**Kick-off: floor-mounted palletizing robot arm, 120 kg**

Our integrators build end-of-line cells for feed, cement and drinks plants. They need a four-axis palletizing robot arm that stacks bags, cartons and drums over two shifts. We plan 400 a year. Works cost of the arm, without its control cabinet, should stay below €25,000.

**Work**
- Payload 120 kg including gripper, at 2400 mm from the turning axis.
- The tool face stays level everywhere. At 2000 mm from the axis it must reach from 300 to 1400 mm above the foot.
- Pallets stand all round: the waist turns 180° each way, at 100°/s or more.
- Loads measure up to 800 × 600 mm. The tool turns them at 350°/s or more, and reaches that speed in 0.25 s.
- Repeatability ±0.2 mm.

**Site**
- IP54, 0 to 45 °C.
- 400 V three-phase, 8 kW; the drives sit in a separate cabinet.
- Arm mass at most 1200 kg, for the customers' forklifts.
- The foot, with its sockets but without mating plugs, fits 900 × 1100 mm.

**Interfaces**
- Existing plinths have eight M20 threads, at (±317, ±233) and (±233, ±317) mm from the turning axis.
- Grippers bolt to ISO 9409-1-125-6-M10. They need two 6 mm air lines and a 24 V signal socket near the tool.

**Safety and service**
- A mechanical stop must end the waist's travel even at full load, reach and speed (ISO 10218-1).
- The cable harness must be replaceable with the robot bolted down.

**Shop**
We have lathes, machining centres, a welding bay, presses and a paint line. Regular suppliers mould plastics and rubber, extrude, forge, cast iron and light metals, cut gears, fold sheet, heat-treat and build electronics.

The designer's answer:

**What 120 kg at 2400 mm asks**

The shoulder sits 230 mm ahead of the turning axis, and the tool's axis 230 mm ahead of the wrist pivot. The two links must span the remaining 1940 mm. With 950 and 1020 mm links and the elbow opened to 160°, they span √(950² + 1020² + 2·950·1020·cos 20°) = 1940 mm.

The payload asks 120 × 9.81 × 1.94 = 2.28 kN·m of the shoulder. With the links and drives I estimate 5.3 kN·m. Every kilogram at the wrist costs the shoulder 19 N·m, so weight matters most at the front.

**Keeping the load level without a fifth drive**

A motor at the wrist could hold the tool level. The payload's 230 mm overhang asks 120 × 9.81 × 0.23 = 271 N·m of it, so it would be another drive like the tool's: 6.3 kg of reducer and 10 kg of motor, plus cables and a servo channel.

Two parallelograms do the job passively. A curved rod runs from a post on the turret to a triangular plate at the elbow, and an upper rod runs from that plate to the wrist. They also carry the overhang moment back to the turret, so the shoulder and elbow drives never see it. They weigh more than the wrist drive would.

The height target sets the plate's front lever. It is 390 mm long and stands 35° above the level, so its dead centre lies at 35° of forearm rise. At the working limit of 20° its effective arm is 390 × sin 15° = 101 mm, and the payload puts 271 / 0.101 = 2.7 kN on the upper rod. A buffer in the wrist stops the forearm at 22°.

The curved rod bows 104 mm off the straight line. Its shortest effective arm is 400 × sin 20° = 137 mm, which gives 2.0 kN and 206 N·m at the bow. Its 80 × 58 mm pocketed section bears both at about 5 MPa.

**Carrying the shoulder's weight**

An unaided shoulder drive would need more than the 4900 N·m rating of the RV-500N reducer. A counterweight 0.5 m behind the axis would weigh 2900 / (9.81 × 0.5) = 590 kg and break the mass limit.

A 22 kN nitrogen spring pushes on a pin 137 mm from the axis. At full reach its lever is 130 mm, so it takes 2.9 kN·m and leaves the drive about 2.4.

**Where the elbow's motor goes**

On the turret, the motor would need a crank, a push rod and more pivots. At the elbow, its 44 kg reducer and 23 kg motor ask up to 67 × 9.81 × 0.95 = 620 N·m of the shoulder, which the spring helps to carry. Fewer machined joints suit the price, so the drive sits at the elbow.

**Four axes against their drives**

All reducers are bought cycloidal units whose own bearings carry the joints. At 2400 mm, ±0.2 mm is 0.3 arc minutes, so every joint has to be nearly free of play. Output torques below include 80 % efficiency, or the reducer's limit where that is lower.

- **Waist:** 28 N·m motor, ratio 157.5; 3136 N·m rated, 7840 peak, 114°/s. With an estimated 3.15 kJ at full speed and reach, the peak torque gets there in about 0.4 s.
- **Shoulder:** 35 N·m motor, ratio 143; 4000 N·m rated, 10,070 peak, against an estimated 2.5 kN·m held in the worst pose.
- **Elbow:** 28 N·m motor, ratio 116; 2600 N·m rated. The payload asks 120 × 9.81 × 1.02 = 1200 N·m, and wrist and forearm an estimated 600 more.
- **Tool:** 11.5 N·m motor, ratio 41; 380 N·m rated, 950 peak, 390°/s. An 800 × 600 mm block has 120 × (0.8² + 0.6²) / 12 = 10 kg·m². Reaching 350°/s in 0.25 s takes 244 N·m.

Waist and elbow share one motor type, which helps purchasing.

**A hollow waist for the harness**

An outside cable chain would take floor room and snag. Instead, eleven leads and hoses rise through a hollow waist reducer, inside a standing steel tube of 70 mm bore. The waist motor therefore stands beside the axis and drives through a 26:115 gear pair. Below, a loop in the base's cone leaves 1.8 m of lead to take the twist, at 100° a metre.

A 34.5 mm conduit carries seven of the leads along the lower arm and over the elbow. They fill an estimated 65 % of it. Clips, grommets and the sealing insert are slit, and the conduit block is open at one side. A tested harness can thus be laid from wrist to base and reached through the connector opening.

**Stopping a full turn**

A fixed stop would take away part of the 360°. A pawl on the base swings aside, so the striker under the turret can pass to either end. The waist's peak torque puts 7840 / 0.277 = 28.3 kN on it. Held 73 mm behind the striker, its 50 × 25.7 mm section bears 193 MPa.

At full speed the pawl is meant to bend. In soft S355 it takes an estimated 3.5 kJ, against 3.15 kJ, and is then replaced.

**Iron behind the elbow, aluminium ahead**

At 400 a year, sand patterns are paid off quickly, while permanent dies for pieces this large are not. Weldments would need many plates, jigs and stress relief. So the links are sand castings with milled seats.

Base, turret, post, lower arm, triangular plate and curved rod are ductile iron. Forearm, upper rod and wrist housing are A356-T6, because their weight hangs furthest out. Arm links, plate and rods have draft from a parting plane, and 4 mm of stock is allowed on milled faces.

Pins, spacers and caps are turned. Covers and brackets are laser-cut sheet.

**Pivots that hold their preload**

Each of the four rod joints uses the same headed pin, pair of 32006 taper bearings, seal and cap. Spacers and shims set the preload. The pin's screw clamps the stack with 45 kN, which puts 63 MPa on the ring against the boss. The elbow and wrist pivots use larger pairs, 32010 and 32009.

**Building and servicing it**

The waist reducer and its gear go into the turret, which is then lowered onto the base and bolted from below. Tube seal and sleeve follow from above. The lower arm gets both its reducers on the bench and is hung on the turret's cheek. The gas spring is pinned empty and charged afterwards. Forearm, plate, rods and wrist follow, then the harness.

Reducer rooms have grease ports closed by plugs. The encoders' backup cells sit behind a cover on the base.

**Check against the brief**

- Payload and reach: 2400 mm met by geometry; drive torques cover 120 kg on estimated link masses.
- Level tool: met by the linkage. Height at 2000 mm: met, from below the foot to 1560 mm.
- Waist: met, ±180° and 114°/s. Tool: met, 390°/s, with 244 N·m needed of 950.
- Repeatability: to be tested.
- IP54 and 0 to 45 °C: to be tested.
- 8 kW: not shown. At the end of a start at peak torque the waist alone gives 7.84 × 1.99 = 15.6 kW, so the draw of a stacking cycle must be worked out and the drives' power capped to suit the supply.
- Two shifts: life not shown. It has to be calculated for reducers, pivot bearings and gas spring from the same cycle.
- Mass: not shown. The specified 1050 kg is under the 1200 kg allowed, but the pieces' weights have yet to be summed; weigh the first arm.
- Foot: met, about 720 × 950 mm of the 900 × 1100 allowed.
- Plinth, tool flange, two air lines and signal socket: met, with eight 22 mm holes at the plinth's positions, six M10 threads on a 125 mm circle, two 6 mm hoses and a 24 V socket.
- Waist stop: missed; the margin is only about a tenth. That is too little between two estimates, as a waist still driven at peak torque uses up the spare 0.35 kJ in 0.35 / 7.84 = 0.045 rad, or 2.6°. Over the 14° of waist travel in which the pawl bends, the drive would add 7.84 × 0.244 = 1.9 kJ, so a pawl that bends as far must take about 5.1 kJ. Its section has to be worked out, with the block, dowels, striker and dog that bear its higher force, and the whole stop tested before release; this may cost room under the turret. The model still has the weaker stop.
- Harness change with the robot bolted down: met by layout; time it on the first arm.
- Cost: not costed. Suppliers' quotes and shop hours must be added up against the €25,000 before patterns are ordered. Sand castings, shared motors and repeated pivots serve it.

Weak spots that stay open:
- The shoulder and elbow buffers take about 0.2 kJ each, while those axes carry an estimated 1.8 and 0.6 kJ at full speed. There the controller's limits and the brakes must stop them. So I specify those limits as safety-rated. Near each end they cap the shoulder at 35°/s and the elbow at 80°/s, instead of 120 and 149, which leaves the buffers at most 1.8 × (35 / 120)² = 0.15 kJ and 0.6 × (80 / 149)² = 0.17 kJ while the brakes bear the weight. The wrist's buffer is of the same kind, and the shoulder can swing the forearm up into it in mid-travel. So near the forearm's 20° of rise the limits cap both axes at 25°/s. That leaves 1.8 × (25 / 120)² = 0.08 kJ and 0.6 × (25 / 149)² = 0.02 kJ, and with both moving at most (√0.08 + √0.02)² = 0.18 kJ. This costs cycle time there. Braking tests on the first arm must set how far from the ends and from that rise the caps begin, before release.
- If the spring loses its gas, the shoulder exceeds its rated torque. Its brake still holds 72 × 143 = 10.3 kN·m, but the drive can't work on at 5.3 kN·m against 4.0 rated. The controller must notice the loss from the motor's torque and stop the arm; that function is still to be specified.
- The waist motor's seat must lie within a 0.07 mm zone, which is close for so large a casting, so each turret is measured.
- The wrist's end washer is thin, and its screws need a limited torque, which has to be worked out for the assembly drawing.

design.py (build123d, millimetres) builds the pieces and their assembly, and ends with product, the parts list, where each made piece names the folder of its shop programs. Its other words: bodies: what moves as one, the first standing still; joins: how the copies of a body hold; joints: a tree, each at 0 in the pose drawn; stops: copies that meet at the end of a range; loops: pins that close a linkage; couples: gears, screws, belts and cables; followers: pushed along until they touch; springs: their two ends; cables: drawn only; order: each copy with the way it comes from, and how far; show: about six seconds of the product at work; stands: false if it is held, hung or bolted down; mounted: what a wall, door or bench holds; pushed: stays until it is moved on; yearly: how many are made in a year; spec: the ratings, loads, sizes and flows of such a product; turn: leaves its place by turning; drives: what moves each axis; tools: tool points with their payload; unit: two parts of one bought reducer or screw; tolerances: datums, sizes and fits that matter, by piece. Part 1 of 5:

FILE: design.py
"""Four-axis palletizing robot, 120 kg, 2400 mm: J2 at the shoulder, J3 at the elbow, two levelling parallelograms and a gas spring."""

import math
from bisect import bisect
from collections import namedtuple
from functools import cache

from build123d import *


# ---------------------------------------------------------------- tables of machined features
# at: mouths; way: into the metal; d: bore or thread; kind: drill, tap or ream; counter: (d, depth) of a counterbore; sink: d of a countersink
# fine: the pitch of a fine thread; passage: how far its core goes on
Holes = namedtuple("Holes", "at way d depth kind through counter sink fine passage", defaults=("drill", False, None, 0, 0, 0))
# A round seat with a flat floor; lead: the chamfer at its mouth
Seat = namedtuple("Seat", "at way d depth lead", defaults=(1,))
# Two zero slots face each other across each of J1 to J3. The axis is at zero when a gauge key slides into both
Slot = namedtuple("Slot", "start end way")
# A point on a milled face whose edges lie open to the hand, and are broken; past: how far the chamfer runs out beyond them
Rim = namedtuple("Rim", "at past", defaults=(0.4,))
EDGE = 0.5  # the chamfer on turned edges, on rims and at the mouths of open holes
ZERO_KEY, ZERO_DEPTH = 8, 4
UP, DOWN, NEAR, FAR, FRONT, REAR = (0, 0, 1), (0, 0, -1), (0, -1, 0), (0, 1, 0), (-1, 0, 0), (1, 0, 0)
PITCH = {3: 0.5, 4: 0.7, 5: 0.8, 6: 1, 8: 1.25, 10: 1.5, 12: 1.75, 16: 2}
CORE = {3: 2.5, 4: 3.3, 5: 4.2, 6: 5, 8: 6.8, 10: 8.5, 12: 10.2, 16: 14}
CLEAR = {3: 3.4, 4: 4.5, 5: 5.5, 6: 6.6, 8: 9, 10: 11, 12: 13.5, 16: 17.5}
HEAD = {3: 5.5, 4: 7, 5: 8.5, 6: 10, 8: 13, 10: 16, 12: 18, 16: 24}
KEY = {3: 2.5, 4: 3, 5: 4, 6: 5, 8: 6, 10: 8, 12: 10, 16: 14}
DRAFT = 1.5
STOCK = 4  # on the faces of castings that are machined
TOOLING = 6.6  # holes by which a casting is screwed to its fixture
FOAM, FOAM_ROOM = 6, 4  # gaskets lie in cast steps and are squeezed by a third when their covers seat on the metal


def polar(r, angle, centre=(0, 0)):
    return centre[0] + r * math.cos(math.radians(angle)), centre[1] + r * math.sin(math.radians(angle))


def circle(r, count, start=0, centre=(0, 0)):
    return [polar(r, start + 360 * k / count, centre) for k in range(count)]


def at_y(y, points):
    return [(x, y, z) for x, z in points]


def at_z(z, points):
    return [(x, y, z) for x, y in points]


def corners(w, h, centre=(0, 0)):
    return [(centre[0] + i * w / 2, centre[1] + j * h / 2) for i, j in ((1, 1), (-1, 1), (-1, -1), (1, -1))]


def broken(holes):
    """Holes that stay open, with their mouths chamfered."""
    return holes._replace(sink=(holes.counter[0] if holes.counter else holes.d) + 2 * EDGE)


# ---------------------------------------------------------------- axes and links
SHOULDER = (-230, 652)
ARM_LENGTH, FOREARM_LENGTH, WRIST_AHEAD, FLANGE_DROP = 950, 1020, 230, 190
LEAN, DROOP = 35.5, 2
FRONT_LEVER, FRONT_ANGLE = 390, 145
FRONT_EYE, REAR_EYE = polar(FRONT_LEVER, FRONT_ANGLE), polar(400, 30)
ELBOW = polar(ARM_LENGTH, 90 - LEAN, SHOULDER)
WRIST = polar(FOREARM_LENGTH, 180 + DROOP, ELBOW)
POST_EYE = (SHOULDER[0] + REAR_EYE[0], SHOULDER[1] + REAR_EYE[1])
J2_RANGE, J3_RANGE = (-40, 85), (-20, 110)
J3_FULL_AT = 50  # the J2 at which the forearm has its whole range


def frame(point, angle=0):
    return Pos(point[0], 0, point[1]) * Rot(0, -angle, 0)


def spot(place, *point):
    return tuple((place * Pos(*point)).position)


def facing(at, way):
    """A place whose z runs along way."""
    return Location(Plane(at, x_dir=(0, 1, 0) if abs(way[0]) > 1e-9 and abs(way[1]) < 1e-9 else (1, 0, 0) if abs(way[0]) < 1e-9 else (0, 0, 1), z_dir=way))


ON_ARM, ON_FOREARM = frame(SHOULDER, 90 - LEAN), frame(ELBOW, DROOP)
ON_PLATE, ON_WRIST = frame(ELBOW), frame(WRIST)
ON_CURVED_ROD, ON_UPPER_ROD = frame(POST_EYE, 90 - LEAN), ON_PLATE * frame(FRONT_EYE, DROOP)

# ---------------------------------------------------------------- bought drives, to their catalogue sizes
# z runs from the carrier's face into the unit. face, seat: the two sides of the case's flange; screws: (thread, count, radius)
Reducer = namedtuple("Reducer", "name ratio rated d pilot hub bore length face seat case_screws hub_screws sun kg dowel", defaults=((10, 20),))
J1_GEAR = Reducer("hollow cycloidal reducer RV-320C, ratio 35.61, 3136 N m", 35.61, 3136, 440, 380, 300, 138, 123, 37, 65, (12, 24, 205), (16, 18, 120), 128, 79.5)
J2_GEAR = Reducer("cycloidal reducer RV-500N, ratio 144, 4900 N m", 144, 4900, 325, 284, 250, 66, 137.5, 50, 76, (12, 20, 152), (16, 12, 108), 34, 57)
J3_GEAR = Reducer("cycloidal reducer RV-380N, ratio 117, 3724 N m", 117, 3724, 295, 253, 224, 66, 131, 46, 70, (12, 16, 137), (16, 12, 96), 34, 44)
J4_GEAR = Reducer("cycloidal reducer RV-42N, ratio 41, 412 N m", 41, 412, 159, 130, 112, 42, 66, 20, 41, (6, 16, 72.5), (10, 6, 44), 34, 6.3, (6, 16))
CASE_BACK = 10  # the case ends this far behind the carrier's face
DOWEL_OUT, DOWEL_PLAY, CASE_DOWEL_PLAY = 6, 0.3, 0.5  # one dowel clocks each carrier and each case on its link; the pilots centre them
# z runs along the shaft from the flange's face; key: (width, height, length)
Motor = namedtuple("Motor", "name frame flat length cap spigot thread circle shaft out key rated peak kg")
MOTOR_44 = Motor("AC servo motor 180 mm, 400 V, 4.4 kW, 28 N m, with 24 V brake 44 N m, thermal protector, absolute encoder and shaft seal", 180, 92, 208, 100, 114.3, 12, 200, 35, 79, (10, 8, 56), 28, 71, 23)
MOTOR_55 = Motor("AC servo motor 180 mm, 400 V, 5.5 kW, 35 N m, with 24 V brake 72 N m, thermal protector, absolute encoder and shaft seal", 180, 92, 285, 100, 114.3, 12, 200, 35, 79, (10, 8, 56), 35, 88, 30)
MOTOR_18 = Motor("AC servo motor 130 mm, 400 V, 1.8 kW, 11.5 N m, with 24 V brake 19 N m, thermal protector, absolute encoder and shaft seal", 130, 68, 186, 90, 110, 8, 145, 22, 55, (8, 7, 36), 11.5, 29, 10)
SHAFT_TAP = {35: (12, 28), 22: (8, 19)}  # DIN 332 thread in the end of a shaft
SHAFT_SEAL = {35: (40, 52, 7), 22: (27, 37, 7)}  # it keeps the reducer's grease out of the motor
MOTOR_FLANGE, MOTOR_CAP, SPIGOT_DEPTH, EFFICIENCY = 18, 38, 6, 0.8
Bearing = namedtuple("Bearing", "name bore d width cup grams")
ROD_BEARING = Bearing("taper roller bearing 32006", 30, 55, 17, 13, 170)
WRIST_BEARING = Bearing("taper roller bearing 32009", 45, 75, 20, 15.5, 340)
ELBOW_BEARING = Bearing("taper roller bearing 32010", 50, 80, 20, 15.5, 370)
ROD_SEAL, WRIST_SEAL, ELBOW_SEAL, TUBE_SEAL = (45, 62, 7), (55, 70, 8), (60, 85, 8), (80, 100, 10)
GEAR_BEARING, PINION_BEARING, GEAR_FLOAT, RELIEF = (100, 125, 13), (50, 90, 20), 0.5, 1.5
RING_PRESS = 0.04  # on bearing rings that are pressed in


def motor_holes(motor, centre=(0, 0)):
    return circle(motor.circle / 2, 4, 45, centre)


def case_holes(gear, centre=(0, 0)):
    _, count, r = gear.case_screws
    return circle(r, count, 180 / count, centre)


def hub_holes(gear, centre=(0, 0)):
    _, count, r = gear.hub_screws
    return circle(r, count, 180 / count if gear is J1_GEAR else 0, centre)


def case_dowel(gear, centre=(0, 0)):
    return [polar(gear.case_screws[2], 0, centre)]


def hub_dowel(gear, centre=(0, 0)):
    _, count, r = gear.hub_screws
    return [polar(r, 0 if gear is J1_GEAR else 180 / count, centre)]


def dowel_hole(gear, at, way):
    return Holes(at, way, gear.dowel[0], gear.dowel[1] - DOWEL_OUT, "ream")


# Grease ports are shut by taper plugs, DIN 906. Their threads end two turns behind the plugs, and only the core goes on
PLUG, PLUG_PITCH, PLUG_LENGTH, PLUG_SINK = 10, 1, 8, 18


def plug_top(sink):
    """How far a plug lies under the mouth of its port."""
    return (sink - PLUG) / 2 + 0.2 if sink else 1


def port(at, way, passage, sink=0):
    return Holes(at, way, PLUG, math.floor(plug_top(sink)) + PLUG_LENGTH + 2 * PLUG_PITCH, "tap", sink=sink, fine=PLUG_PITCH, passage=passage)


def zero_slot(y, way, r0, r1, angle, centre=(0, 0)):
    return Slot(*at_y(y, [polar(r, angle, centre) for r in (r1, r0)]), way)


# ---------------------------------------------------------------- pivots: a pin in a blind boss, two bearings in an eye, shims that set their preload
# Each pair stands back to back on a shoulder, because the pins are overhung: the rods tilt the elbow's pair with up to 700 N m and their own with 220
EYE_LENGTH, EYE_GAP, SEAL_SEAT, SEAL_ROOM, HUB_SHOULDER, SHIM = 68, 2, 8, 10, 10, 1
# A rod pin's screw clamps both cones and the seal ring to the boss: 45 kN on the ring's 720 mm2 are 63 MPa
PIN_SEAT, PIN_SCREW, PIN_HEAD, BOSS_CORE, EYE_BORE = 28, 10, (40, 6), 24, 47
HUB_LENGTH, HUB_BORE, ELBOW_WASHER, WRIST_WASHER, WRIST_END_SCREWS = 75, 72, (60, 12), (52, 5), circle(13, 3)  # the elbow's washer spans the cone's bore, and stays flat up to 190 kN
# d, plate's thickness, bearing, depth of the recess, screws' thread and radius
Cap = namedtuple("Cap", "d thick bearing recess thread r")
ROD_CAP, ELBOW_CAP, WRIST_CAP, CAP_SPIGOT = Cap(92, 8, ROD_BEARING, 3, 6, 36), Cap(128, 14, ELBOW_BEARING, 11, 8, 52), Cap(112, 10, WRIST_BEARING, 4, 8, 47), 7
Eye = namedtuple("Eye", "outer bore threads seal inner")


def cap_holes(cap, centre=(0, 0)):
    return circle(cap.r, 6, 30, centre)


def eye_features(centre, y, way, cap=ROD_CAP, seal=ROD_SEAL, length=EYE_LENGTH, bore=EYE_BORE):
    """Both cups' seats, the bore between them, the seal's seat and the cap's threads of an eye whose cap lies at y."""
    at, back, cup = lambda depth: (centre[0], y + way[1] * depth, centre[1]), (0, -way[1], 0), cap.bearing.d - RING_PRESS
    inner = SEAL_ROOM + cap.bearing.width
    outer = length - inner - HUB_SHOULDER
    return Eye(Seat(at(0), way, cup, outer), Seat(at(outer), way, bore, HUB_SHOULDER, 0), Holes(at_y(y, cap_holes(cap, centre)), way, cap.thread, 2.5 * cap.thread, "tap"),
               Seat(at(length), back, seal[1], SEAL_SEAT), Seat(at(length - SEAL_SEAT), back, cup, inner - SEAL_SEAT))


def boss_features(centre, y, way):
    """Seat and thread for a rod pin in a boss whose face lies at y."""
    return [Seat((centre[0], y, centre[1]), way, ROD_BEARING.bore, PIN_SEAT), Holes([(centre[0], y + way[1] * PIN_SEAT, centre[1])], way, PIN_SCREW, 24, "tap")]


# ---------------------------------------------------------------- base
BASE_SIDE, BASE_CORNER, PLATE_TOP, PLATE_RELIEF = 712, 98, 41, 10
PAD_FROM, PAD_INNER, PAD_TOP, PAD_CENTRE = 180, 310, 47, 275
BASE_WALL, DECK_UNDER, J1_FACE, J1_GAP = 18, 205, 231, 3  # the reducer's case turns J1_GAP above the neck
CONE_R, CONE_FROM, NECK_R, NECK_FROM, NECK_TOP = 298, 64, 233, 185, J1_FACE + CASE_BACK - J1_GAP
BOX_HALF, BOX_STEP, BOX_WIDE, BOX_END, BOX_TOP = 127, 428, 161, 536, 204
BOX_MOUTH, BOX_SEAL, BOX_MIDDLE, BOX_INNER_STEP = (254, 116), 10, 107, BOX_STEP + 16
CELL_BOX_HALF, CELL_BOX_TOP, CELL_BOX_END = 133, 157, 356
CELL_MOUTH, CELL_SEAL, CELL_MIDDLE = (200, 70), 8, 102
BOTTOM_R, BOTTOM_Z, BOTTOM_SEAL, BOTTOM_SCREWS = 304, 13, (CONE_R - BASE_WALL - 2, 287), circle(296, 12, 15)  # the cover that shuts the cone from below
STOP_X, STOP_HALF, STOP_PAD, STOP_TOP, STOP_PIVOT = (350, 458), 60, 210, 260, 396
STOP_SCREWS, STOP_DOWELS, STOP_DOWEL = [(383, y) for y in (-46, 46)], [(410, -46), (410, 46), (368, 0)], (20, 40)
STOP_DOWEL_M6, STOP_DOWEL_HOLE = STOP_DOWEL[0] + 0.01, STOP_DOWEL[0] - 0.03  # they are driven into holes that are reamed small
# The pawl gives way to either side, so J1 meets its stop 1.5 degrees beyond each end, and both its ends then lie on the block's cheeks.
# It bears the 29 kN of the drive's peak torque at 190 MPa. At full reach, load and speed J1 brings 3.15 kJ, with the drive cut at the end of its range.
# The pawl then bends at up to 100 kN and is replaced: it takes 3.5 kJ at its least yield strength, and 4.9 with hardening and friction, in 14 degrees of J1
PAWL_UNDER, PAWL_THICK, PAWL_WIDTH, PAWL_REACH, PAWL_TAIL, PAWL_SWING, PAWL_PIN, PAWL_SINK = 234, 25.7, 50, 140, 38, 24, 16, 4
PAWL_NOSE_REACH, PAWL_NOSE_THICK = 156, 10.5  # a low nose runs on under the turret's skirt, so that the striker throws the pawl over from either side
TUBE_D, TUBE_BORE, TUBE_SPIGOT, TUBE_TOP = 80, 70, 78, 415
TUBE_CONE, SPACER_CONE = (75.5, 6), (51.3, 6)  # small end and length of the cones that lead a seal's lip onto its track
DRAIN_Z, DRAIN_R, DECK_RIM = 220, 135, DECK_UNDER + 3
HOLDER_Y, HOLDER_SPAN, WEEP_D = -120, 36, 12  # the harness holder's screws in the rear box, and the drain in the bottom cover
PAD_CENTRES = corners(2 * PAD_CENTRE, 2 * PAD_CENTRE)
JACKS, JACK_THREAD = [p for c in PAD_CENTRES for p in circle(38, 4, 0, c)], 24
PLATE_SCREWS = [(y, BOX_MIDDLE + z) for y in (-140, 0, 140) for z in (-79, 79)]
CELL_SCREWS = corners(232, 76, (0, CELL_MIDDLE))
BASE = {
    "floor bolts": broken(Holes(at_z(PAD_TOP, [(x + s * math.copysign(42, x), y - s * math.copysign(42, y)) for x, y in PAD_CENTRES for s in (1, -1)]), DOWN, 22, PAD_TOP, through=True)),
    "jacking threads": broken(Holes(at_z(PAD_TOP, JACKS), DOWN, 12, JACK_THREAD, "tap", True)),
    "jacking ways": broken(Holes(at_z(0, JACKS), UP, CLEAR[12], PAD_TOP - JACK_THREAD)),  # they let the screws through to the floor
    "tooling": broken(Holes(at_z(PAD_TOP, PAD_CENTRES), DOWN, 8, PAD_TOP, through=True)),
    "feet": [Rim(at) for at in at_z(0, PAD_CENTRES)],
    "neck": Rim((0, 0, NECK_TOP)),
    "stop's pad": Rim((STOP_PIVOT, 0, STOP_PAD)),
    "reducer seat": Seat((0, 0, NECK_TOP), DOWN, J1_GEAR.hub, NECK_TOP - J1_FACE),
    "tube seat": Seat((0, 0, J1_FACE), DOWN, TUBE_SPIGOT, J1_FACE - DECK_UNDER),
    "reducer screws": Holes(at_z(DECK_UNDER, hub_holes(J1_GEAR)), UP, CLEAR[16], J1_FACE - DECK_UNDER, through=True),
    "stop": Holes(at_z(STOP_PAD, STOP_SCREWS), DOWN, 12, 20, "tap"),
    "stop dowels": Holes(at_z(STOP_PAD, STOP_DOWELS), DOWN, STOP_DOWEL_HOLE, STOP_DOWEL[1] / 2, "ream"),
    "reducer dowel": dowel_hole(J1_GEAR, at_z(J1_FACE, hub_dowel(J1_GEAR)), DOWN),
    "J1 zero": Slot((0, NECK_R + 6, NECK_TOP), (0, NECK_R - 20, NECK_TOP), DOWN),
    "holder": Holes([(BOX_INNER_STEP, HOLDER_Y, BOX_MIDDLE + s * HOLDER_SPAN / 2) for s in (-1, 1)], FRONT, 6, 13, "tap"),
    "drain": port([(-NECK_R, 0, DRAIN_Z)], REAR, NECK_R - DRAIN_R + 6, PLUG_SINK),
    "drain mouth": Holes([(-DRAIN_R, 0, J1_FACE)], DOWN, CORE[PLUG], J1_FACE - DRAIN_Z - 2),
    "connector plate": Holes([(BOX_END, y, z) for y, z in PLATE_SCREWS], FRONT, 6, 14, "tap"),
    "battery cover": Holes(at_y(CELL_BOX_END, CELL_SCREWS), NEAR, 6, 14, "tap"),
    "bottom cover": Holes(at_z(BOTTOM_Z, BOTTOM_SCREWS), UP, 6, 12, "tap"),
    "earth": Holes([(BOX_INNER_STEP, 120, BOX_MIDDLE)], FRONT, 6, 13, "tap"),
}

# ---------------------------------------------------------------- turret
SKIRT_R, SKIRT_UNDER, RIM_R, RIM_UNDER, RIM_TOP, WAIST_R, WAIST_FROM = 252, 247, 298, 297, 322, 276, 343
FLOOR_UNDER, FLOOR_TOP, TURRET_FRONT, TURRET_BACK = 375, 395, -340, 292
CHEEK_R, CHEEK_NEAR, CHEEK_PARTING, CHEEK_FAR = 182, -25, -8, 75
J2_FACE, HUB_PILOT = 40, 8
J2_ZERO, J3_ZERO = -15, -30  # where the zero slots lie on the lower arm; they meet their mates with the arm upright and the forearm level
SIDE_NEAR, SIDE_PARTING, SIDE_FAR, PILLAR_NEAR, PILLAR_X, PILLAR_TOP = -283, -270, -258, -120, (119, 286), 613
RIB_Y, RIB_THICK = (75, 10, -55), 30
MODULE, PINION_TEETH, GEAR_TEETH, GEAR_Z = 2.5, 26, 115, (360, 382)
J1_MOTOR, J1_MOTOR_Z = polar(MODULE * (PINION_TEETH + GEAR_TEETH) / 2, 78), 495
GEAR_ROOM, GEAR_ROOM_TOP, DOME_TOP, CROWN_TOP = 306, 388, 408, 421
PINION_WELL, PINION_SEAT = 82, 392
# The tube's seal is pressed in from above once the turret is seated. A sleeve covers it, lines the tube's mouth and turns with the leads, which pass its sealing insert one to a hole
SEAL_FROM, SEAL_TOP = GEAR_ROOM_TOP + GEAR_BEARING[2] + RELIEF, TUBE_TOP - 2
SLEEVE_UNDER, SLEEVE_FLANGE, SLEEVE_FLAT, SLEEVE_TRUMPET, SLEEVE_SCREWS = 386, (148, 5), -57, 18, [polar(65, a) for a in (225, 270)]
SLEEVE_TOP, SLEEVE_LIP, INSERT = CROWN_TOP + SLEEVE_FLANGE[1], 2, (58, 12)
INSERT_FROM, INSERT_SPREAD = SLEEVE_UNDER + SLEEVE_LIP, 1.3
# The leads of the harness: d, and a lead's place in the bundle that rises through J1 and in its branch on the turret. The motors' are screened, and have a brake pair
Lead = namedtuple("Lead", "d trunk branch")
AIR_HOSE, AIR_THREAD = 6, 14
POWER_LEADS = [Lead(15, (8.5, 8.5), (8.5, 0)), Lead(17, (-7.5, 7.5), (-7.5, 0)), Lead(15, (-8.5, -8.5), (6, -3.5)), Lead(12, (5, -5), (-7.5, -3.5))]
SIGNAL_LEADS = [Lead(6, (16.5, 1), (4, 10)), Lead(6, (1, 16.5), (-2, 10.5)), Lead(6, (-16.5, -1.5), (-2, -11.3)), Lead(6, (-1, -16.5), (7, 7.5)), Lead(6, (5.5, -15.5), (1.5, 11))]
AIR_LEADS = [Lead(AIR_HOSE, (14.5, -7.5), (-9, 6)), Lead(AIR_HOSE, (11, -12.5), (-4.5, 10.5))]
GAS_Y, GAS_GAP, GAS_PIN_D, GAS_PIN_LENGTH = -185, 54, 40, 145
# Each eye swings on a sealed, PTFE-lined spherical bearing, whose ball stands still on a hardened pin between two spacers; shims take up the cast gap
GAS_EYE, GAS_BALL, GAS_RING = 34, 60, 40
EYE_SPACER = (48, (GAS_GAP - GAS_RING) / 2 - SHIM)
GAS_ANCHOR, GAS_CRANK, ANCHOR_FAR = (335, 511), (22, 135), -110
GAS_FLANGE, GAS_SCREW_R, GAS_CLOCK = (86, 10), 32, 25
# A buffer gives 11 mm before the lug reaches its low screw, and takes about 0.2 kJ: an axis that is jogged or sinks into it. From full speed the controller's limits and the brakes stop J2 and J3
BUFFER_D, BUFFER_H, BUFFER_FLOOR, BUFFER_R, BUFFER_Y, OVERRUN = 34, 18, 2, 228, -7, 2
REAR_OVERRUN = 0.3  # J2 meets its rear buffer early, so that this has given its whole travel before the arm reaches the curved rod's eye
ARM_LUG = (-2, 24)  # the angles between which the arm's stop lug lies
# The conduit, NW 29, sweeps through a slot in the side plate and into the block at three diameters' radius
CONDUIT, CONDUIT_WAY, CONDUIT_Z, CONDUIT_Y, CONDUIT_R = 34.5, 37, 428, -309, 106
CONDUIT_CENTRE, PORT_X = (-10, CONDUIT_Y + CONDUIT_R), (22, 106)
BLOCK_SCREWS, BLOCK_PLATE_SCREWS = ([(x, CONDUIT_Z + s * z) for s in (-1, 1)] for x, z in ((66, 28), (177, 20)))
DOG_R, DOG_ANGLE, DOG_TOP, DOG_UNDER, DOG_SCREW_R = (256, RIM_R), 28, 290, 270, 277
STRIKER, STRIKER_COLLAR = (32, 52), (36, 26)
DOG_SCREWS, DOG_DOWELS = ([polar(DOG_SCREW_R, 180 + a) for a in angles] for angles in ((-22, -8, 8, 22), (-15, 15)))
POST_SCREWS = [(70, -12), (165, -12), (265, -12), (280, -84)]
POST_DOWELS = [(115, -12), (215, -12)]
HARNESS_FEET = [(x, -112) for x in (-34, -6)]


def buffer_place(forward):
    """A J2 buffer's foot, with z toward the arm's lug."""
    angle = 90 + J2_RANGE[1] + OVERRUN + ARM_LUG[1] if forward else 90 + J2_RANGE[0] - REAR_OVERRUN + ARM_LUG[0]
    x, z = polar(BUFFER_R, angle, SHOULDER)
    u, v = polar(1, angle + (-90 if forward else 90))
    return facing((x - u * BUFFER_H, BUFFER_Y, z - v * BUFFER_H), (u, 0, v))


def thread_under(place, d, depth):
    return Holes([tuple(place.position)], tuple(-place.z_axis.direction), d, depth, "tap")


J2_BUFFERS = [buffer_place(True), buffer_place(False)]
TURRET = {
    "flange room": Seat((0, 0, SKIRT_UNDER), UP, J1_GEAR.d + 8, J1_FACE + J1_GEAR.seat - SKIRT_UNDER),
    "J1 seat": Seat((0, 0, J1_FACE + J1_GEAR.seat), UP, J1_GEAR.pilot, 45),
    "bearing seat": Seat((0, 0, GEAR_ROOM_TOP), UP, GEAR_BEARING[1], GEAR_BEARING[2]),
    "bearing relief": Seat((0, 0, GEAR_ROOM_TOP + GEAR_BEARING[2]), UP, GEAR_BEARING[1] - 7, RELIEF, 0),
    "seal seat": Seat((0, 0, CROWN_TOP), DOWN, TUBE_SEAL[1], CROWN_TOP - SEAL_FROM),
    "sleeve": Holes(at_z(CROWN_TOP, SLEEVE_SCREWS), DOWN, 6, 12, "tap"),
    "J1 grease": port([(-105, 92, DOME_TOP)], DOWN, DOME_TOP - GEAR_ROOM_TOP + 2),
    "striker": Seat((-DOG_SCREW_R, 0, DOG_TOP), UP, STRIKER_COLLAR[0] + 0.1, STRIKER_COLLAR[1] + 0.2, 0.5),
    "J1 screws": Holes(at_z(J1_FACE + J1_GEAR.seat, case_holes(J1_GEAR)), UP, 12, 28, "tap"),
    "J1 dowel": dowel_hole(J1_GEAR, at_z(J1_FACE + J1_GEAR.seat, case_dowel(J1_GEAR)), UP),
    "J1 zero": Slot((0, SKIRT_R + 6, SKIRT_UNDER), (0, J1_GEAR.d / 2 - 2, SKIRT_UNDER), UP),
    "dog": Holes(at_z(DOG_TOP, DOG_SCREWS), UP, 8, 14, "tap"),
    "dog dowels": Holes(at_z(DOG_TOP, DOG_DOWELS), UP, STOP_DOWEL_HOLE, STOP_DOWEL[1] / 2 + 1, "ream"),
    "J1 spigot": Seat((*J1_MOTOR, J1_MOTOR_Z), DOWN, MOTOR_44.spigot, SPIGOT_DEPTH),
    "pinion well": Seat((*J1_MOTOR, J1_MOTOR_Z - SPIGOT_DEPTH), DOWN, PINION_BEARING[1] + 4, J1_MOTOR_Z - SPIGOT_DEPTH - PINION_SEAT - PINION_BEARING[2] - 4, 0),
    "pinion bearing": Seat((*J1_MOTOR, PINION_SEAT + PINION_BEARING[2] + 4), DOWN, PINION_BEARING[1], PINION_BEARING[2] + 10),
    "J1 motor": Holes(at_z(J1_MOTOR_Z, motor_holes(MOTOR_44, J1_MOTOR)), DOWN, 12, 22, "tap"),
    "post's pad": Rim((*POST_SCREWS[0], PILLAR_TOP)),
    "post": Holes(at_z(PILLAR_TOP, POST_SCREWS), DOWN, 12, 27, "tap"),
    "post dowels": Holes(at_z(PILLAR_TOP, POST_DOWELS), DOWN, 10, 16, "ream"),
    "J2 seat": Seat((SHOULDER[0], J2_FACE - HUB_PILOT, SHOULDER[1]), FAR, J2_GEAR.hub, HUB_PILOT),
    "J2 spigot": Seat((SHOULDER[0], CHEEK_FAR, SHOULDER[1]), NEAR, MOTOR_55.spigot, CHEEK_FAR - J2_FACE),
    "J2 screws": broken(Holes(at_y(CHEEK_FAR, hub_holes(J2_GEAR, SHOULDER)), NEAR, CLEAR[16], CHEEK_FAR - J2_FACE, through=True, counter=(26, 17))),
    "J2 motor": Holes(at_y(CHEEK_FAR, motor_holes(MOTOR_55, SHOULDER)), NEAR, 12, 22, "tap"),
    "J2 dowel": dowel_hole(J2_GEAR, at_y(J2_FACE, hub_dowel(J2_GEAR, SHOULDER)), FAR),
    "J2 zero": zero_slot(CHEEK_NEAR, FAR, J2_GEAR.d / 2, CHEEK_R + 6, 90 + J2_ZERO, SHOULDER),
    "gas pin": Holes(at_y(ANCHOR_FAR, [GAS_ANCHOR]), NEAR, GAS_PIN_D, GAS_PIN_LENGTH + 1, "ream"),
    "gas pin screws": Holes(at_y(ANCHOR_FAR, circle(GAS_SCREW_R, 4, 0, GAS_ANCHOR)), NEAR, 6, 15, "tap"),
    "knock-out": Holes(at_y(SIDE_NEAR + 3, [GAS_ANCHOR]), FAR, TOOLING, 30, through=True),
    "lifting threads": broken(Holes(at_y(SIDE_NEAR, [(190, 562), (231, 562)]), FAR, 12, SIDE_FAR - SIDE_NEAR, "tap", True)),
    "block": Holes(at_y(SIDE_NEAR, BLOCK_SCREWS), FAR, 5, 11, "tap"),
    "block plate": Holes(at_y(SIDE_NEAR, BLOCK_PLATE_SCREWS), FAR, 8, 16, "tap"),
    "harness": Holes(at_z(DOME_TOP, HARNESS_FEET), DOWN, 6, 11, "tap"),
    "front buffer": thread_under(J2_BUFFERS[0], 8, 16),
    "rear buffer": thread_under(J2_BUFFERS[1], 8, 16),
    "floor tooling": Holes(at_z(FLOOR_TOP, circle(266, 4, 45)), DOWN, 8, FLOOR_TOP - RIM_UNDER, through=True),
    "wall tooling": broken(Holes(at_y(CHEEK_FAR, circle(148, 4, 45, SHOULDER)), NEAR, TOOLING, 34, through=True)),
}

# ---------------------------------------------------------------- post for the curved rod
CURVED_NEAR = -187
POST_FACE, POST_BACK, POST_FOOT, POST_X, POST_FOOT_Y = CURVED_NEAR + EYE_LENGTH + EYE_GAP, -47, 40, (50, 300), (-113, 12)
POST_PARTING = -80
POST = {
    "pin": boss_features(POST_EYE, POST_FACE, FAR),
    "screws": Holes(at_z(PILLAR_TOP + POST_FOOT, POST_SCREWS), DOWN, CLEAR[12], POST_FOOT, through=True, counter=(20, 13)),
    "dowels": Holes(at_z(PILLAR_TOP + POST_FOOT, POST_DOWELS), DOWN, 10, POST_FOOT, "ream", True),
    "tooling": Holes(at_y(-120, [(205, 685), (125, 675), (130, 770)]), FAR, TOOLING, 80, through=True),
}

# ---------------------------------------------------------------- lower arm: x along it, z toward its front
DISC_R, DISC_FAR, DISC_NEAR, EAR_FAR, EAR_NEAR = 173, J2_FACE - J2_GEAR.seat, -118, -255, -293
J3_FACE = -25
HEAD_R, HEAD_FAR, HEAD_NEAR, ARM_FAR, ARM_NEAR, ARM_PARTING, ARM_WALL = 160, J3_FACE - J3_GEAR.seat, -196, -97, -265, -170, 13
# x, near and far face, rear and front face
ARM_ROWS = [(-90, EAR_NEAR, -48, -64, 203), (110, EAR_NEAR, -48, -64, 203), (140, -288, -50, -64, 195), (175, -277, -55, -65, 176), (220, -268, -64, -66, 164),
            (300, ARM_NEAR, -80, -66, 158), (400, ARM_NEAR, -94, -66, 156), (480, ARM_NEAR, ARM_FAR, -66, 156), (760, ARM_NEAR, ARM_FAR, -66, 152), (ARM_LENGTH, ARM_NEAR, ARM_FAR, -66, 148)]
ARM_CHAMFER, ARM_TUBE_END, PIN_RECESS = 28, 803, 14
STUB_FLANGE, STUB_SINK, STUB_SCREWS = (120, 16), 8, circle(47, 8, 22.5)
BRACKET_AT, BRACKET_Z, BRACKET_SPAN, BRACKET_Y = (303, 605), 42, 44, -275
ARM_WINDOW, ARM_COVER_Y = (540, 50), ARM_FAR + 4
ARM_COVER_SCREWS = corners(140, 84, ARM_WINDOW)
LUG_FOOT, LUG_AT, FOLDED = 10, 240, 30 - OVERRUN
J3_BUFFER = frame((ARM_LENGTH, 0), -FOLDED) * Pos(-LUG_AT, -79, LUG_FOOT - BUFFER_H) * Rot(-DRAFT, 0, 0)
# A tail on the forearm's hub meets a second buffer when the elbow has opened
TAIL_AT, TAIL_ANGLES, OPENED = 200, (-26, -13), 160 + OVERRUN
OPEN_BUFFER = frame((ARM_LENGTH, 0), 180 + TAIL_ANGLES[0] - OPENED) * Pos(-TAIL_AT, -79, BUFFER_H) * Rot(0, 180, 0) * Rot(-DRAFT, 0, 0)
ARM = {
    "J2 face": Rim((0, DISC_FAR, 0), 0.6),
    "J3 face": Rim((ARM_LENGTH, HEAD_FAR, 0)),
    "J2 seat": Seat((0, DISC_FAR, 0), NEAR, J2_GEAR.pilot, J2_GEAR.length - J2_GEAR.seat + 4),
    "J2 screws": Holes(at_y(DISC_FAR, case_holes(J2_GEAR)), NEAR, 12, 28, "tap"),
    "J3 seat": Seat((ARM_LENGTH, HEAD_FAR, 0), NEAR, J3_GEAR.pilot, J3_GEAR.length - J3_GEAR.seat + 4),
    "J3 screws": Holes(at_y(HEAD_FAR, case_holes(J3_GEAR, (ARM_LENGTH, 0))), NEAR, 12, 30, "tap"),
    "cover": Holes(at_y(ARM_COVER_Y, ARM_COVER_SCREWS), NEAR, 6, ARM_WALL, "tap", True),
    "stub seat": Seat((ARM_LENGTH, HEAD_NEAR, 0), FAR, STUB_FLANGE[0], STUB_SINK),
    "stub screws": Holes(at_y(HEAD_NEAR + STUB_SINK, [(ARM_LENGTH + x, z) for x, z in STUB_SCREWS]), FAR, 8, 17, "tap"),
    "pin recess": Seat((GAS_CRANK[0], EAR_NEAR - 2, GAS_CRANK[1]), FAR, GAS_FLANGE[0] + 4, PIN_RECESS + 2, 2 + EDGE),
    "gas pin": Holes(at_y(EAR_NEAR + PIN_RECESS, [GAS_CRANK]), FAR, GAS_PIN_D, GAS_PIN_LENGTH + 1, "ream"),
    "gas pin screws": Holes(at_y(EAR_NEAR + PIN_RECESS, circle(GAS_SCREW_R, 4, GAS_CLOCK, GAS_CRANK)), FAR, 6, 15, "tap"),
    "brackets": Holes(at_y(BRACKET_Y, [(x, BRACKET_Z + s * BRACKET_SPAN / 2) for x in BRACKET_AT for s in (1, -1)]), FAR, 8, 14, "tap"),
    "J2 grease": port(at_y(DISC_NEAR, [(-105, -11), (108, 30)]), FAR, 19, PLUG_SINK),
    # J3 is filled and drained through the head's rim, clear of the triangular plate
    "J3 grease": [port(at_y(HEAD_FAR - 52, [polar(HEAD_R, a, (ARM_LENGTH, 0))]), at_y(0, [polar(-1, a)])[0], HEAD_R - J3_GEAR.pilot / 2 + 2) for a in (55, -125)],
    "tooling": port(at_y(HEAD_NEAR, [polar(94, a, (ARM_LENGTH, 0)) for a in (-35, 35)]), FAR, 39),  # plugged for good
    "J2 dowel": dowel_hole(J2_GEAR, at_y(DISC_FAR, case_dowel(J2_GEAR)), NEAR),
    "J3 dowel": dowel_hole(J3_GEAR, at_y(HEAD_FAR, case_dowel(J3_GEAR, (ARM_LENGTH, 0))), NEAR),
    "J2 zero": zero_slot(DISC_FAR, NEAR, J2_GEAR.d / 2 + 2, DISC_R + 6, J2_ZERO),
    "J3 zero": zero_slot(HEAD_FAR, NEAR, J3_GEAR.d / 2 + 2, HEAD_R + 6, J3_ZERO, (ARM_LENGTH, 0)),
    "buffers": [thread_under(place, 8, 16) for place in (J3_BUFFER, OPEN_BUFFER)],
}

# ---------------------------------------------------------------- forearm: x from the elbow, negative toward the wrist
HUB_R, HUB_NEAR, FOREARM_NEAR = 170, -68, -58
HUB_FAR, J3_MOTOR_Y, MOTOR_WELL = 92, 18, 270  # J3 is driven at the elbow, from the far side
# The carrier's screws are tightened to 80 kN on hardened washers: 170 MPa on the aged aluminium, and 13800 N m by friction, twice the drive's peak
J3_WASHER, J3_COUNTER = (17, 30, 3), (32, 20)
TIP_R, TIP_HALF = 53, 50
FOREARM_WALL, FOREARM_SKIN, FOREARM_CORNER = 12, 10, 20  # flanks, top and underside, and the inner chamfers that feed them from hub and tip as they freeze
# x, far face, underside, top, height of the lower chamfer
FOREARM_ROWS = [(-FOREARM_LENGTH, 58, -51, 51, 8), (-918, 58, -51, 68, 8), (-765, 58, -39, 93, 18), (-650, 60, -38, 110, 27), (-475, 66, -49, 135, 37), (-285, 76, -77, 155, 46),
                (-140, 84, -115, 165, 52), (0, 88, -163, 167, 54)]
FOREARM_WINDOW = ((-678, 36, 18), (-602, 44, 27))
FOREARM_PAD, PAD_HOLES = 4 - FOREARM_NEAR, [(-845, 8), (-874, -6)]
GLAND_PAD, GLAND_AT, GLAND_SCREW = (-258, -152, 168), (-205, 22), (24, -36)
FOREARM_RESTS = [(60, (-873, -46.5), 5.5), (64, (-780, -38), 2)]  # length, middle and slope of two low pads on the underside
FOREARM = {
    "motor seat": Seat((0, J3_MOTOR_Y + 4, 0), NEAR, 236, 4, 1 + EDGE),
    "J3 seat": Seat((0, J3_FACE - HUB_PILOT, 0), FAR, J3_GEAR.hub, HUB_PILOT),
    "J3 spigot": Seat((0, J3_MOTOR_Y, 0), NEAR, MOTOR_44.spigot, J3_MOTOR_Y - J3_FACE),
    "J3 screws": broken(Holes(at_y(J3_MOTOR_Y, hub_holes(J3_GEAR)), NEAR, CLEAR[16], J3_MOTOR_Y - J3_FACE, through=True, counter=J3_COUNTER)),
    "J3 dowel": dowel_hole(J3_GEAR, at_y(J3_FACE, hub_dowel(J3_GEAR)), FAR),
    "J3 zero": zero_slot(HUB_NEAR, FAR, J3_GEAR.d / 2, HUB_R + 6, 90 + J3_ZERO),
    "J3 motor": Holes(at_y(J3_MOTOR_Y, motor_holes(MOTOR_44)), NEAR, 12, 22, "tap"),
    "wrist shaft": Seat((-FOREARM_LENGTH, -TIP_HALF, 0), FAR, WRIST_BEARING.bore, 2 * TIP_HALF),
    "near pad": broken(Holes(at_y(-FOREARM_PAD, PAD_HOLES), FAR, 8, 34, through=True)),
    "far pad": broken(Holes(at_y(FOREARM_PAD, PAD_HOLES), NEAR, 8, 34, "tap", True)),
    "tooling": Holes(at_y(J3_FACE - HUB_PILOT, circle(128, 4, 0)), FAR, TOOLING, J3_MOTOR_Y - J3_FACE + HUB_PILOT + 6, through=True),
    "bracket": Holes([(GLAND_AT[0] + s * GLAND_SCREW[0], GLAND_SCREW[1], GLAND_PAD[2]) for s in (-1, 1)], DOWN, 6, 12, "tap"),
}

# ---------------------------------------------------------------- triangular plate and levelling rods
PLATE_FAR, PLATE_PARTING, PLATE_NEAR, FRONT_BOSS_NEAR, REAR_BOSS_NEAR = -207, -242, -262, -270, -288
EYE_R, REAR_BOSS_R, PLATE_HUB_R, PLATE_POCKET = 47, 53, 78, 18
ON_LEVER = Rot(0, 180 - FRONT_ANGLE, 0)  # x runs from the front eye toward the elbow
LEVER_PAD = (-331, 34)
LEVER_SCREWS = [(LEVER_PAD[0] + x, LEVER_PAD[1]) for x in (15, -15)]
PLATE = {
    "hub": eye_features((0, 0), PLATE_FAR - HUB_LENGTH, FAR, ELBOW_CAP, ELBOW_SEAL, HUB_LENGTH, HUB_BORE),
    "cap's face": Rim((0, PLATE_FAR - HUB_LENGTH, 0)),
    "front pin": boss_features(FRONT_EYE, PLATE_FAR, NEAR),
    "rear pin": boss_features(REAR_EYE, CURVED_NEAR - EYE_GAP, NEAR),
    "bracket": Holes([spot(ON_LEVER, x, FRONT_BOSS_NEAR, z) for x, z in LEVER_SCREWS], FAR, 8, PLATE_FAR - FRONT_BOSS_NEAR, "tap", True),
    "tooling": broken(Holes(at_y(PLATE_NEAR + PLATE_POCKET, [(120, 125), (255, 175), (-140, 132)]), FAR, TOOLING, 19, through=True)),
}
UPPER_NEAR = PLATE_FAR + EYE_GAP
UPPER_FAR, UPPER_MIDDLE, UPPER_THICK, UPPER_DEPTH, UPPER_PITCH = UPPER_NEAR + EYE_LENGTH, -168, 38, 63, 287
UPPER_PADS = [(-FOREARM_LENGTH / 2 + k * UPPER_PITCH, 0) for k in (-1.5, -0.5, 0.5, 1.5)]
PAD_RISE, ROD_POCKET = 4, 13
UPPER_ROD = {
    "eye": eye_features((0, 0), UPPER_FAR, NEAR),
    "cap's face": Rim((0, UPPER_FAR, 0)),
    "pin": boss_features((-FOREARM_LENGTH, 0), UPPER_FAR, NEAR),
    "tooling": broken(Holes(at_y(UPPER_MIDDLE - UPPER_THICK / 2 - PAD_RISE, UPPER_PADS), FAR, TOOLING, UPPER_THICK + 2 * PAD_RISE, through=True)),
}
CURVED_BOW, CURVED_DEPTH, CURVED_THICK, CURVED_MIDDLE = 104, 80, 58, -154
BOW_R = (ARM_LENGTH**2 / 4 + CURVED_BOW**2) / (2 * CURVED_BOW)
BOW_CENTRE, BOW_ANGLE = (ARM_LENGTH / 2, BOW_R - CURVED_BOW), math.degrees(math.asin(ARM_LENGTH / 2 / BOW_R))
CURVED_PADS = [-(BOW_ANGLE - 3.3), 0, BOW_ANGLE - 3.3]
CURVED_ROD = {
    "lower eye": eye_features((0, 0), CURVED_NEAR, FAR),
    "upper eye": eye_features((ARM_LENGTH, 0), CURVED_NEAR + EYE_LENGTH, NEAR),
    "lower eye's face": Rim((0, CURVED_NEAR, 0)),
    "upper eye's face": Rim((ARM_LENGTH, CURVED_NEAR + EYE_LENGTH, 0)),
    "tooling": broken(Holes(at_y(CURVED_MIDDLE - CURVED_THICK / 2 - PAD_RISE, [polar(BOW_R, a - 90, BOW_CENTRE) for a in CURVED_PADS]), FAR, TOOLING, CURVED_THICK + 2 * PAD_RISE, through=True)),
}

# ---------------------------------------------------------------- wrist: origin on its pivot
WRIST_R, WRIST_UNDER, WRIST_NECK_R, FORK_IN, FORK_OUT, FORK_R = 116, -72, 82, 61, 104, 62
HORN_NEAR = UPPER_FAR + EYE_GAP
HORN_PARTING, HORN_FAR = HORN_NEAR + EYE_LENGTH / 2, HORN_NEAR + EYE_LENGTH
J4_FACE, J4_MOTOR_Z, WRIST_WELL = -154, -60, 196
J4_SEAT, J4_AXIS = J4_FACE + J4_GEAR.seat, (-WRIST_AHEAD, 0)
SERVICE_X, SERVICE_Y, SERVICE_Z = -350, 45, 2
SERVICE_SCREWS = [(SERVICE_Y + y, SERVICE_Z - 27) for y in (16, 38)]
FLANGE_D, FLANGE_WAIST, FLANGE_LIP, FLANGE_BORE, FLANGE_CIRCLE = 160, 144, 9, 80, 125  # ISO 9409-1-125-6-M10
FORK_LIP, WRIST_CUP_SEAT = 4, 30  # each seal of the fork is pressed against a lip
# A nose on the forearm's tip meets a buffer under a ledge in the fork when the forearm has risen 22 degrees, 13 short of the parallelogram's dead centre
RISE_STOP, LEDGE_UNDER, LEDGE_HALF, NOSE_HALF, NOSE_REACH = OVERRUN - J3_RANGE[0], 2, 40, 44, 98
WRIST_BUFFER = Pos(-86, 0, LEDGE_UNDER) * Rot(180, 0, 0)


def fork_features(s):
    """Cup's seat, seal's seat and lip in the cheek of the fork that lies toward s."""
    way, seal = (0, -s, 0), FORK_OUT - WRIST_CUP_SEAT
    return [Seat((0, s * FORK_OUT, 0), way, WRIST_BEARING.d, WRIST_CUP_SEAT), Seat((0, s * seal, 0), way, WRIST_SEAL[1], seal - FORK_IN - FORK_LIP),
            Seat((0, s * (FORK_IN + FORK_LIP), 0), way, WRIST_SEAL[0] + 5, FORK_LIP, 0)]


WRIST_CUTS = {
    "neck": Rim((*J4_AXIS, J4_SEAT)),
    "near face": Rim((0, -FORK_OUT, 0)),
    "far face": Rim((0, FORK_OUT, 0)),
    "horn's face": Rim((FRONT_EYE[0], HORN_FAR, FRONT_EYE[1])),
    "J4 seat": Seat((*J4_AXIS, J4_SEAT), UP, J4_GEAR.pilot, J4_GEAR.length - J4_GEAR.seat + 4),
    "J4 screws": Holes(at_z(J4_SEAT, case_holes(J4_GEAR, J4_AXIS)), UP, 6, 17, "tap"),
    "J4 dowel": dowel_hole(J4_GEAR, at_z(J4_SEAT, case_dowel(J4_GEAR, J4_AXIS)), UP),
    "J4 spigot": Seat((*J4_AXIS, J4_MOTOR_Z), DOWN, MOTOR_18.spigot, J4_MOTOR_Z - J4_SEAT),
    "J4 motor": Holes(at_z(J4_MOTOR_Z, motor_holes(MOTOR_18, J4_AXIS)), DOWN, 8, 16, "tap"),
    "near bearing": fork_features(-1),
    "far bearing": fork_features(1),
    "near cap": Holes(at_y(-FORK_OUT, cap_holes(WRIST_CAP)), FAR, 8, FORK_OUT - FORK_IN, "tap", True),
    "far cap": Holes(at_y(FORK_OUT, cap_holes(WRIST_CAP)), NEAR, 8, FORK_OUT - FORK_IN, "tap", True),
    "horn": eye_features(FRONT_EYE, HORN_FAR, NEAR),
    "drains": Holes(at_z(J4_MOTOR_Z - 2, [polar(92, a, J4_AXIS) for a in (0, 80, 130, 200)]), DOWN, TOOLING, 18, through=True),
    "vent": port([(-WRIST_AHEAD, WRIST_NECK_R + 1, J4_SEAT + 21)], NEAR, WRIST_NECK_R + 3 - J4_GEAR.pilot / 2),
    "clip": Holes([(-WRIST_AHEAD, WRIST_R, -10)], NEAR, 8, WRIST_R - WRIST_WELL / 2, "tap", True),
    "buffer": thread_under(WRIST_BUFFER, 8, 16),
    "service": Holes([(SERVICE_X, y, z) for y, z in SERVICE_SCREWS], REAR, 6, 14, "tap"),
}


# ================================================================ ways of building
def rounded(*points):
    """A closed outline through corners (u, v) or (u, v, radius)."""
    ends = []
    for k, p in enumerate(points):
        here, before, after = Vector(*p[:2]), Vector(*points[k - 1][:2]), Vector(*points[(k + 1) % len(points)][:2])
        a, b = (before - here).normalized(), (after - here).normalized()
        half, r = math.acos(max(-1, min(1, a.dot(b)))) / 2, p[2] if len(p) > 2 else 0
        run = r / math.tan(half)
        ends.append((here + a * run, here + (a + b).normalized() * (r / math.sin(half) - r), here + b * run) if r else (here,))
    edges = []
    for end, following in zip(ends, ends[1:] + ends[:1]):
        if len(end) == 3:
            edges.append(Edge.make_three_point_arc(*end))
        edges.append(Edge.make_line(end[-1], following[0]))
    return Wire(edges)


def outline(*points):
    face = Face(rounded(*points))
    return face if face.normal_at().Z > 0 else Face(rounded(*points[::-1]))

def round_face(r, centre=(0, 0)):
    return Pos(*centre) * Face(Wire.make_circle(r))


def oblong(length, width, centre=(0, 0), angle=0, r=None):
    return Pos(*centre) * Rot(0, 0, angle) * outline(*[(*p, r or width / 2 - 0.5) for p in corners(length, width)])


def side_plane(y):
    return Plane.XZ.offset(-y)


def slab(face, start, end, edge=0, draft=DRAFT, plane=side_plane):
    """face drawn from the level start to the level end, narrowing by the draft, its far rim rounded. Levels are y, or z with plane=Plane.XY.offset."""
    way = plane(end).origin - plane(start).origin
    placed = plane(start) * face
    with BuildPart() as part:
        extrude(placed if placed.normal_at().dot(way) > 0 else -placed, way.length, taper=draft)
        if edge:
            fillet(part.faces().sort_by(Axis((0, 0, 0), way))[-1].edges(), edge)
    return part.part.solid()


def parted(face, start, parting, end, edges=(0, 0), draft=DRAFT):
    """A body that is widest at the mould's parting."""
    with BuildPart() as part:
        add(slab(face, parting, start, edges[0], draft))
        add(slab(face, parting, end, edges[1], draft))
    return part.part.solid()


def prism(face, start, end, edge=0, plane=side_plane):
    """A straight body between two levels, both rims rounded."""
    way = plane(end).origin - plane(start).origin
    with BuildPart() as part:
        extrude(plane(start) * face, way.length, way.normalized())
        if edge:
            ends = part.faces().sort_by(Axis((0, 0, 0), way))
            fillet(ends[0].edges() + ends[-1].edges(), edge)
    return part.part.solid()


LEVEL, ACROSS = Plane.XY.offset, Plane.YZ.offset


def turned(*profile):
    """A profile of (radius, z) corners revolved about z."""
    with BuildPart() as part:
        revolve(Plane.XZ * outline(*profile), Axis.Z)
    return part.part.solid()


def ring(bore, d, z0, z1):
    return turned((bore / 2, z0), (d / 2, z0), (d / 2, z1), (bore / 2, z1))


def groove(centre, y, way, r0, r1, depth):
    """A drafted ring that cores out a heavy place from its face at y."""
    lean = (depth + 6) * math.tan(math.radians(2))
    return facing((centre[0], y, centre[1]), way) * turned((r0, -6), (r1, -6), (r1 - lean, depth, 4), (r0 + lean, depth, 4))


def core(holes):
    return holes.d - holes.fine if holes.fine else CORE[holes.d]


def drill_depth(holes):
    """How far a hole's full diameter goes: blind threads and reamed holes are drilled deeper."""
    return holes.passage or holes.depth + (0 if holes.through or holes.kind == "drill" else 3 * PITCH[holes.d] if holes.kind == "tap" else 2)


def cutter(feature):
    """What one hole or seat takes away, along +z from its mouth."""
    r, depth = feature.d / 2, feature.depth
    if isinstance(feature, Seat):
        mouth = [(r + feature.lead, 0), (r, feature.lead)] if feature.lead else [(r, 0)]
        return turned((0, 0), *mouth, (r, depth), (0, depth))
    wide = feature.counter[0] / 2 if feature.counter else r
    mouth = [(feature.sink / 2 + 1, -1), (wide, feature.sink / 2 - wide)] if feature.sink else [(wide, -1)]
    if feature.counter:
        mouth += [(wide, feature.counter[1]), (r, feature.counter[1])]
    if feature.through:
        return turned((0, -1), *mouth, (r, depth + 1), (0, depth + 1))
    small = core(feature) / 2 if feature.kind == "tap" else r - 0.1 if feature.kind == "ream" and r < 13 else r
    rest = [(r, depth), (small, depth), (small, drill_depth(feature))] if small < r else [(r, drill_depth(feature))]
    return turned((0, -1), *mouth, *rest, (0, drill_depth(feature) + small * math.tan(math.radians(20 if r < 13 else 31))))


def slot_cutter(slot):
    start, end, way = map(Vector, slot)
    with BuildPart() as part:
        with BuildSketch(Plane((start + end) / 2 - way, x_dir=end - start, z_dir=way)):
            SlotCenterToCenter((end - start).length, ZERO_KEY)
        extrude(amount=ZERO_DEPTH + 1)
    return part.part


def features(table):
    return [f for entry in table.values() for f in (entry if isinstance(entry, (list, Eye)) else [entry])]


def rim_face(blank, rim):
    return next(face for face in blank.faces().filter_by(GeomType.PLANE) if face.is_inside(rim.at, 0.01))


def rim_cutter(face, past):
    """What a chamfer takes from round a flat face; it runs out past the face's outline."""
    out, edges = face.normal_at(), face.outer_wire().edges()
    if len(edges) == 1:
        r = edges[0].radius
        return facing(edges[0].arc_center, tuple(-out)) * turned((r - 2 * EDGE, -EDGE), (r + past, -EDGE), (r + past, EDGE + past))
    foot = Pos(out * -(EDGE + past)) * Face(face.outer_wire().offset_2d(past, Kind.INTERSECTION))
    foot = foot if foot.normal_at().dot(out) > 0 else -foot
    with BuildPart() as part:
        extrude(foot, 1.5)
        extrude(foot, 1.5, taper=45, mode=Mode.SUBTRACT)
    return part.part


def machined(blank, table):
    """The blank with the rims, seats, holes and slots of its table."""
    tools = [(f, rim_cutter(rim_face(blank, f), f.past) if isinstance(f, Rim) else slot_cutter(f) if isinstance(f, Slot) else cutter(f)) for f in features(table)]
    with BuildPart() as part:
        add(blank, clean=False)
        add([tool for f, tool in tools if isinstance(f, Rim)], clean=False, mode=Mode.SUBTRACT)
        add([facing(f.at, f.way) * tool for f, tool in tools if isinstance(f, Seat)], clean=False, mode=Mode.SUBTRACT)
        add([facing(at, f.way) * tool for f, tool in tools if isinstance(f, Holes) for at in f.at], clean=False, mode=Mode.SUBTRACT)
        add([tool for f, tool in tools if isinstance(f, Slot)], clean=False, mode=Mode.SUBTRACT)
    return part.part


def eased(rows, count):
    """Rows at even steps along x, on curves that pass through the given ones without overshoot."""
    rates = [[(v - u) / (b[0] - a[0]) for u, v in zip(a, b)] for a, b in zip(rows, rows[1:])]
    slopes = [rates[0], *([2 * p * q / (p + q) if p * q > 0 else 0 for p, q in zip(a, b)] for a, b in zip(rates, rates[1:])), rates[-1]]
    out = []
    for i in range(count):
        x = rows[0][0] + (rows[-1][0] - rows[0][0]) * i / (count - 1)
        k = min(bisect([r[0] for r in rows], x), len(rows) - 1) - 1
        h = rows[k + 1][0] - rows[k][0]
        t = (x - rows[k][0]) / h
        out.append([(1 + 2 * t) * (1 - t) ** 2 * a + t * (1 - t) ** 2 * h * p + t * t * (3 - 2 * t) * b + t * t * (t - 1) * h * q for a, b, p, q in zip(rows[k], rows[k + 1], slopes[k], slopes[k + 1])])
    return out


def eight_sided(x, y0, y1, z0, z1, parting, cuts, r):
    """A section across x with drafted top and bottom. cuts: (width, height) of the chamfers near-low, far-low, far-high, near-high."""
    lean = lambda y: abs(y - parting) * math.tan(math.radians(DRAFT))
    (a, b), (c, d), (e, f), (g, h) = cuts
    return ACROSS(x) * rounded((y0, z0 + b, r), (y0 + a, z0 + lean(y0 + a), r), (parting, z0), (y1 - c, z0 + lean(y1 - c), r), (y1, z0 + d, r),
                               (y1, z1 - f, r), (y1 - e, z1 - lean(y1 - e), r), (parting, z1), (y0 + g, z1 - lean(y0 + g), r), (y0, z1 - h, r))


def sector(r0, r1, a0, a1, centre=(0, 0), r=0):
    """A piece of a ring between two angles, its corners rounded."""
    with BuildSketch() as sketch:
        with BuildLine():
            inner, outer = CenterArc(centre, r0, a0, a1 - a0), CenterArc(centre, r1, a0, a1 - a0)
            Line(inner @ 0, outer @ 0)
            Line(inner @ 1, outer @ 1)
        make_face()
        if r:
            fillet(sketch.vertices(), r)
    return sketch.sketch.face()


def flared(web, eyes, r):
    """The outline of a web that runs into round eyes, each (radius, centre), with fillets at their necks."""
    with BuildSketch() as sketch:
        add([web, *(round_face(*eye) for eye in eyes)])
        fillet([v for v in sketch.vertices() if any(abs(math.dist((v.X, v.Y), c) - eye_r) < 0.01 for eye_r, c in eyes) and web.is_inside(v)], r)
    return sketch.sketch.face()


def along(edges, test):
    """The edges whose ends and middle all pass the test."""
    return [e for e in edges if all(test(e @ t) for t in (0, 0.5, 1))]


# ================================================================ castings
@cache
def base_outside():
    lean = math.tan(math.radians(DRAFT))
    with BuildPart() as boxes:
        add(slab(outline((150, -BOX_HALF - 3), (BOX_STEP, -BOX_HALF - 3, 8), (BOX_STEP, -BOX_WIDE - 3, 14), (BOX_END + 20, -BOX_WIDE - 3, 14), (BOX_END + 20, BOX_WIDE + 3, 14),
                         (BOX_STEP, BOX_WIDE + 3, 14), (BOX_STEP, BOX_HALF + 3, 8), (150, BOX_HALF + 3)), PLATE_RELIEF, BOX_TOP, 6, 1, LEVEL))
        split(bisect_by=ACROSS(BOX_END), keep=Keep.BOTTOM)
    with BuildPart() as cell_box:
        add(slab(oblong(2 * CELL_BOX_HALF + 4, 240, (0, 270), r=14), PLATE_TOP - 5, CELL_BOX_TOP, 6, 1, LEVEL))
        split(bisect_by=side_plane(CELL_BOX_END), keep=Keep.TOP)
    with BuildPart() as part:
        add([slab(oblong(BASE_SIDE, BASE_SIDE, r=BASE_CORNER), PLATE_RELIEF, z, 0, DRAFT, LEVEL) for z in (0, PAD_TOP)])
        for turn in (0, 90):  # the plate is thinner between its four pads
            channel = Rot(0, 0, turn) * oblong(2 * BASE_SIDE, 2 * PAD_FROM, r=5)
            add(slab(channel, PAD_TOP + 1, PLATE_TOP, 0, 10, LEVEL), mode=Mode.SUBTRACT)
            add(slab(channel, -1, PLATE_RELIEF, 0, 10, LEVEL), mode=Mode.SUBTRACT)
        add(slab(Rot(0, 0, 45) * oblong(2 * PAD_INNER, 2 * PAD_INNER, r=5), PAD_TOP + 1, PLATE_TOP, 0, 10, LEVEL), mode=Mode.SUBTRACT)
        add(turned((0, 20), (CONE_R + 7, 20), (CONE_R + 7, PLATE_TOP + 0.5), (CONE_R + 0.6, PLATE_TOP + 0.5, 6), (CONE_R, CONE_FROM, 14), (NECK_R + (NECK_TOP - NECK_FROM) * lean, NECK_FROM, 16),
                   (NECK_R, NECK_TOP), (0, NECK_TOP)))
        add(boxes.part)
        add(cell_box.part)
        add(slab(oblong(STOP_X[1] - STOP_X[0] + 12, 2 * STOP_HALF + 12, (sum(STOP_X) / 2, 0), r=8), BOX_TOP - 2, STOP_PAD, 0, 10, LEVEL))
    return part.part


def round_mouth(size, margin=0, middle=0):
    """The opening of a box, or a line that runs round it at a margin."""
    return oblong(size[0] + 2 * margin, size[1] + 2 * margin, (0, middle), r=12 + margin)
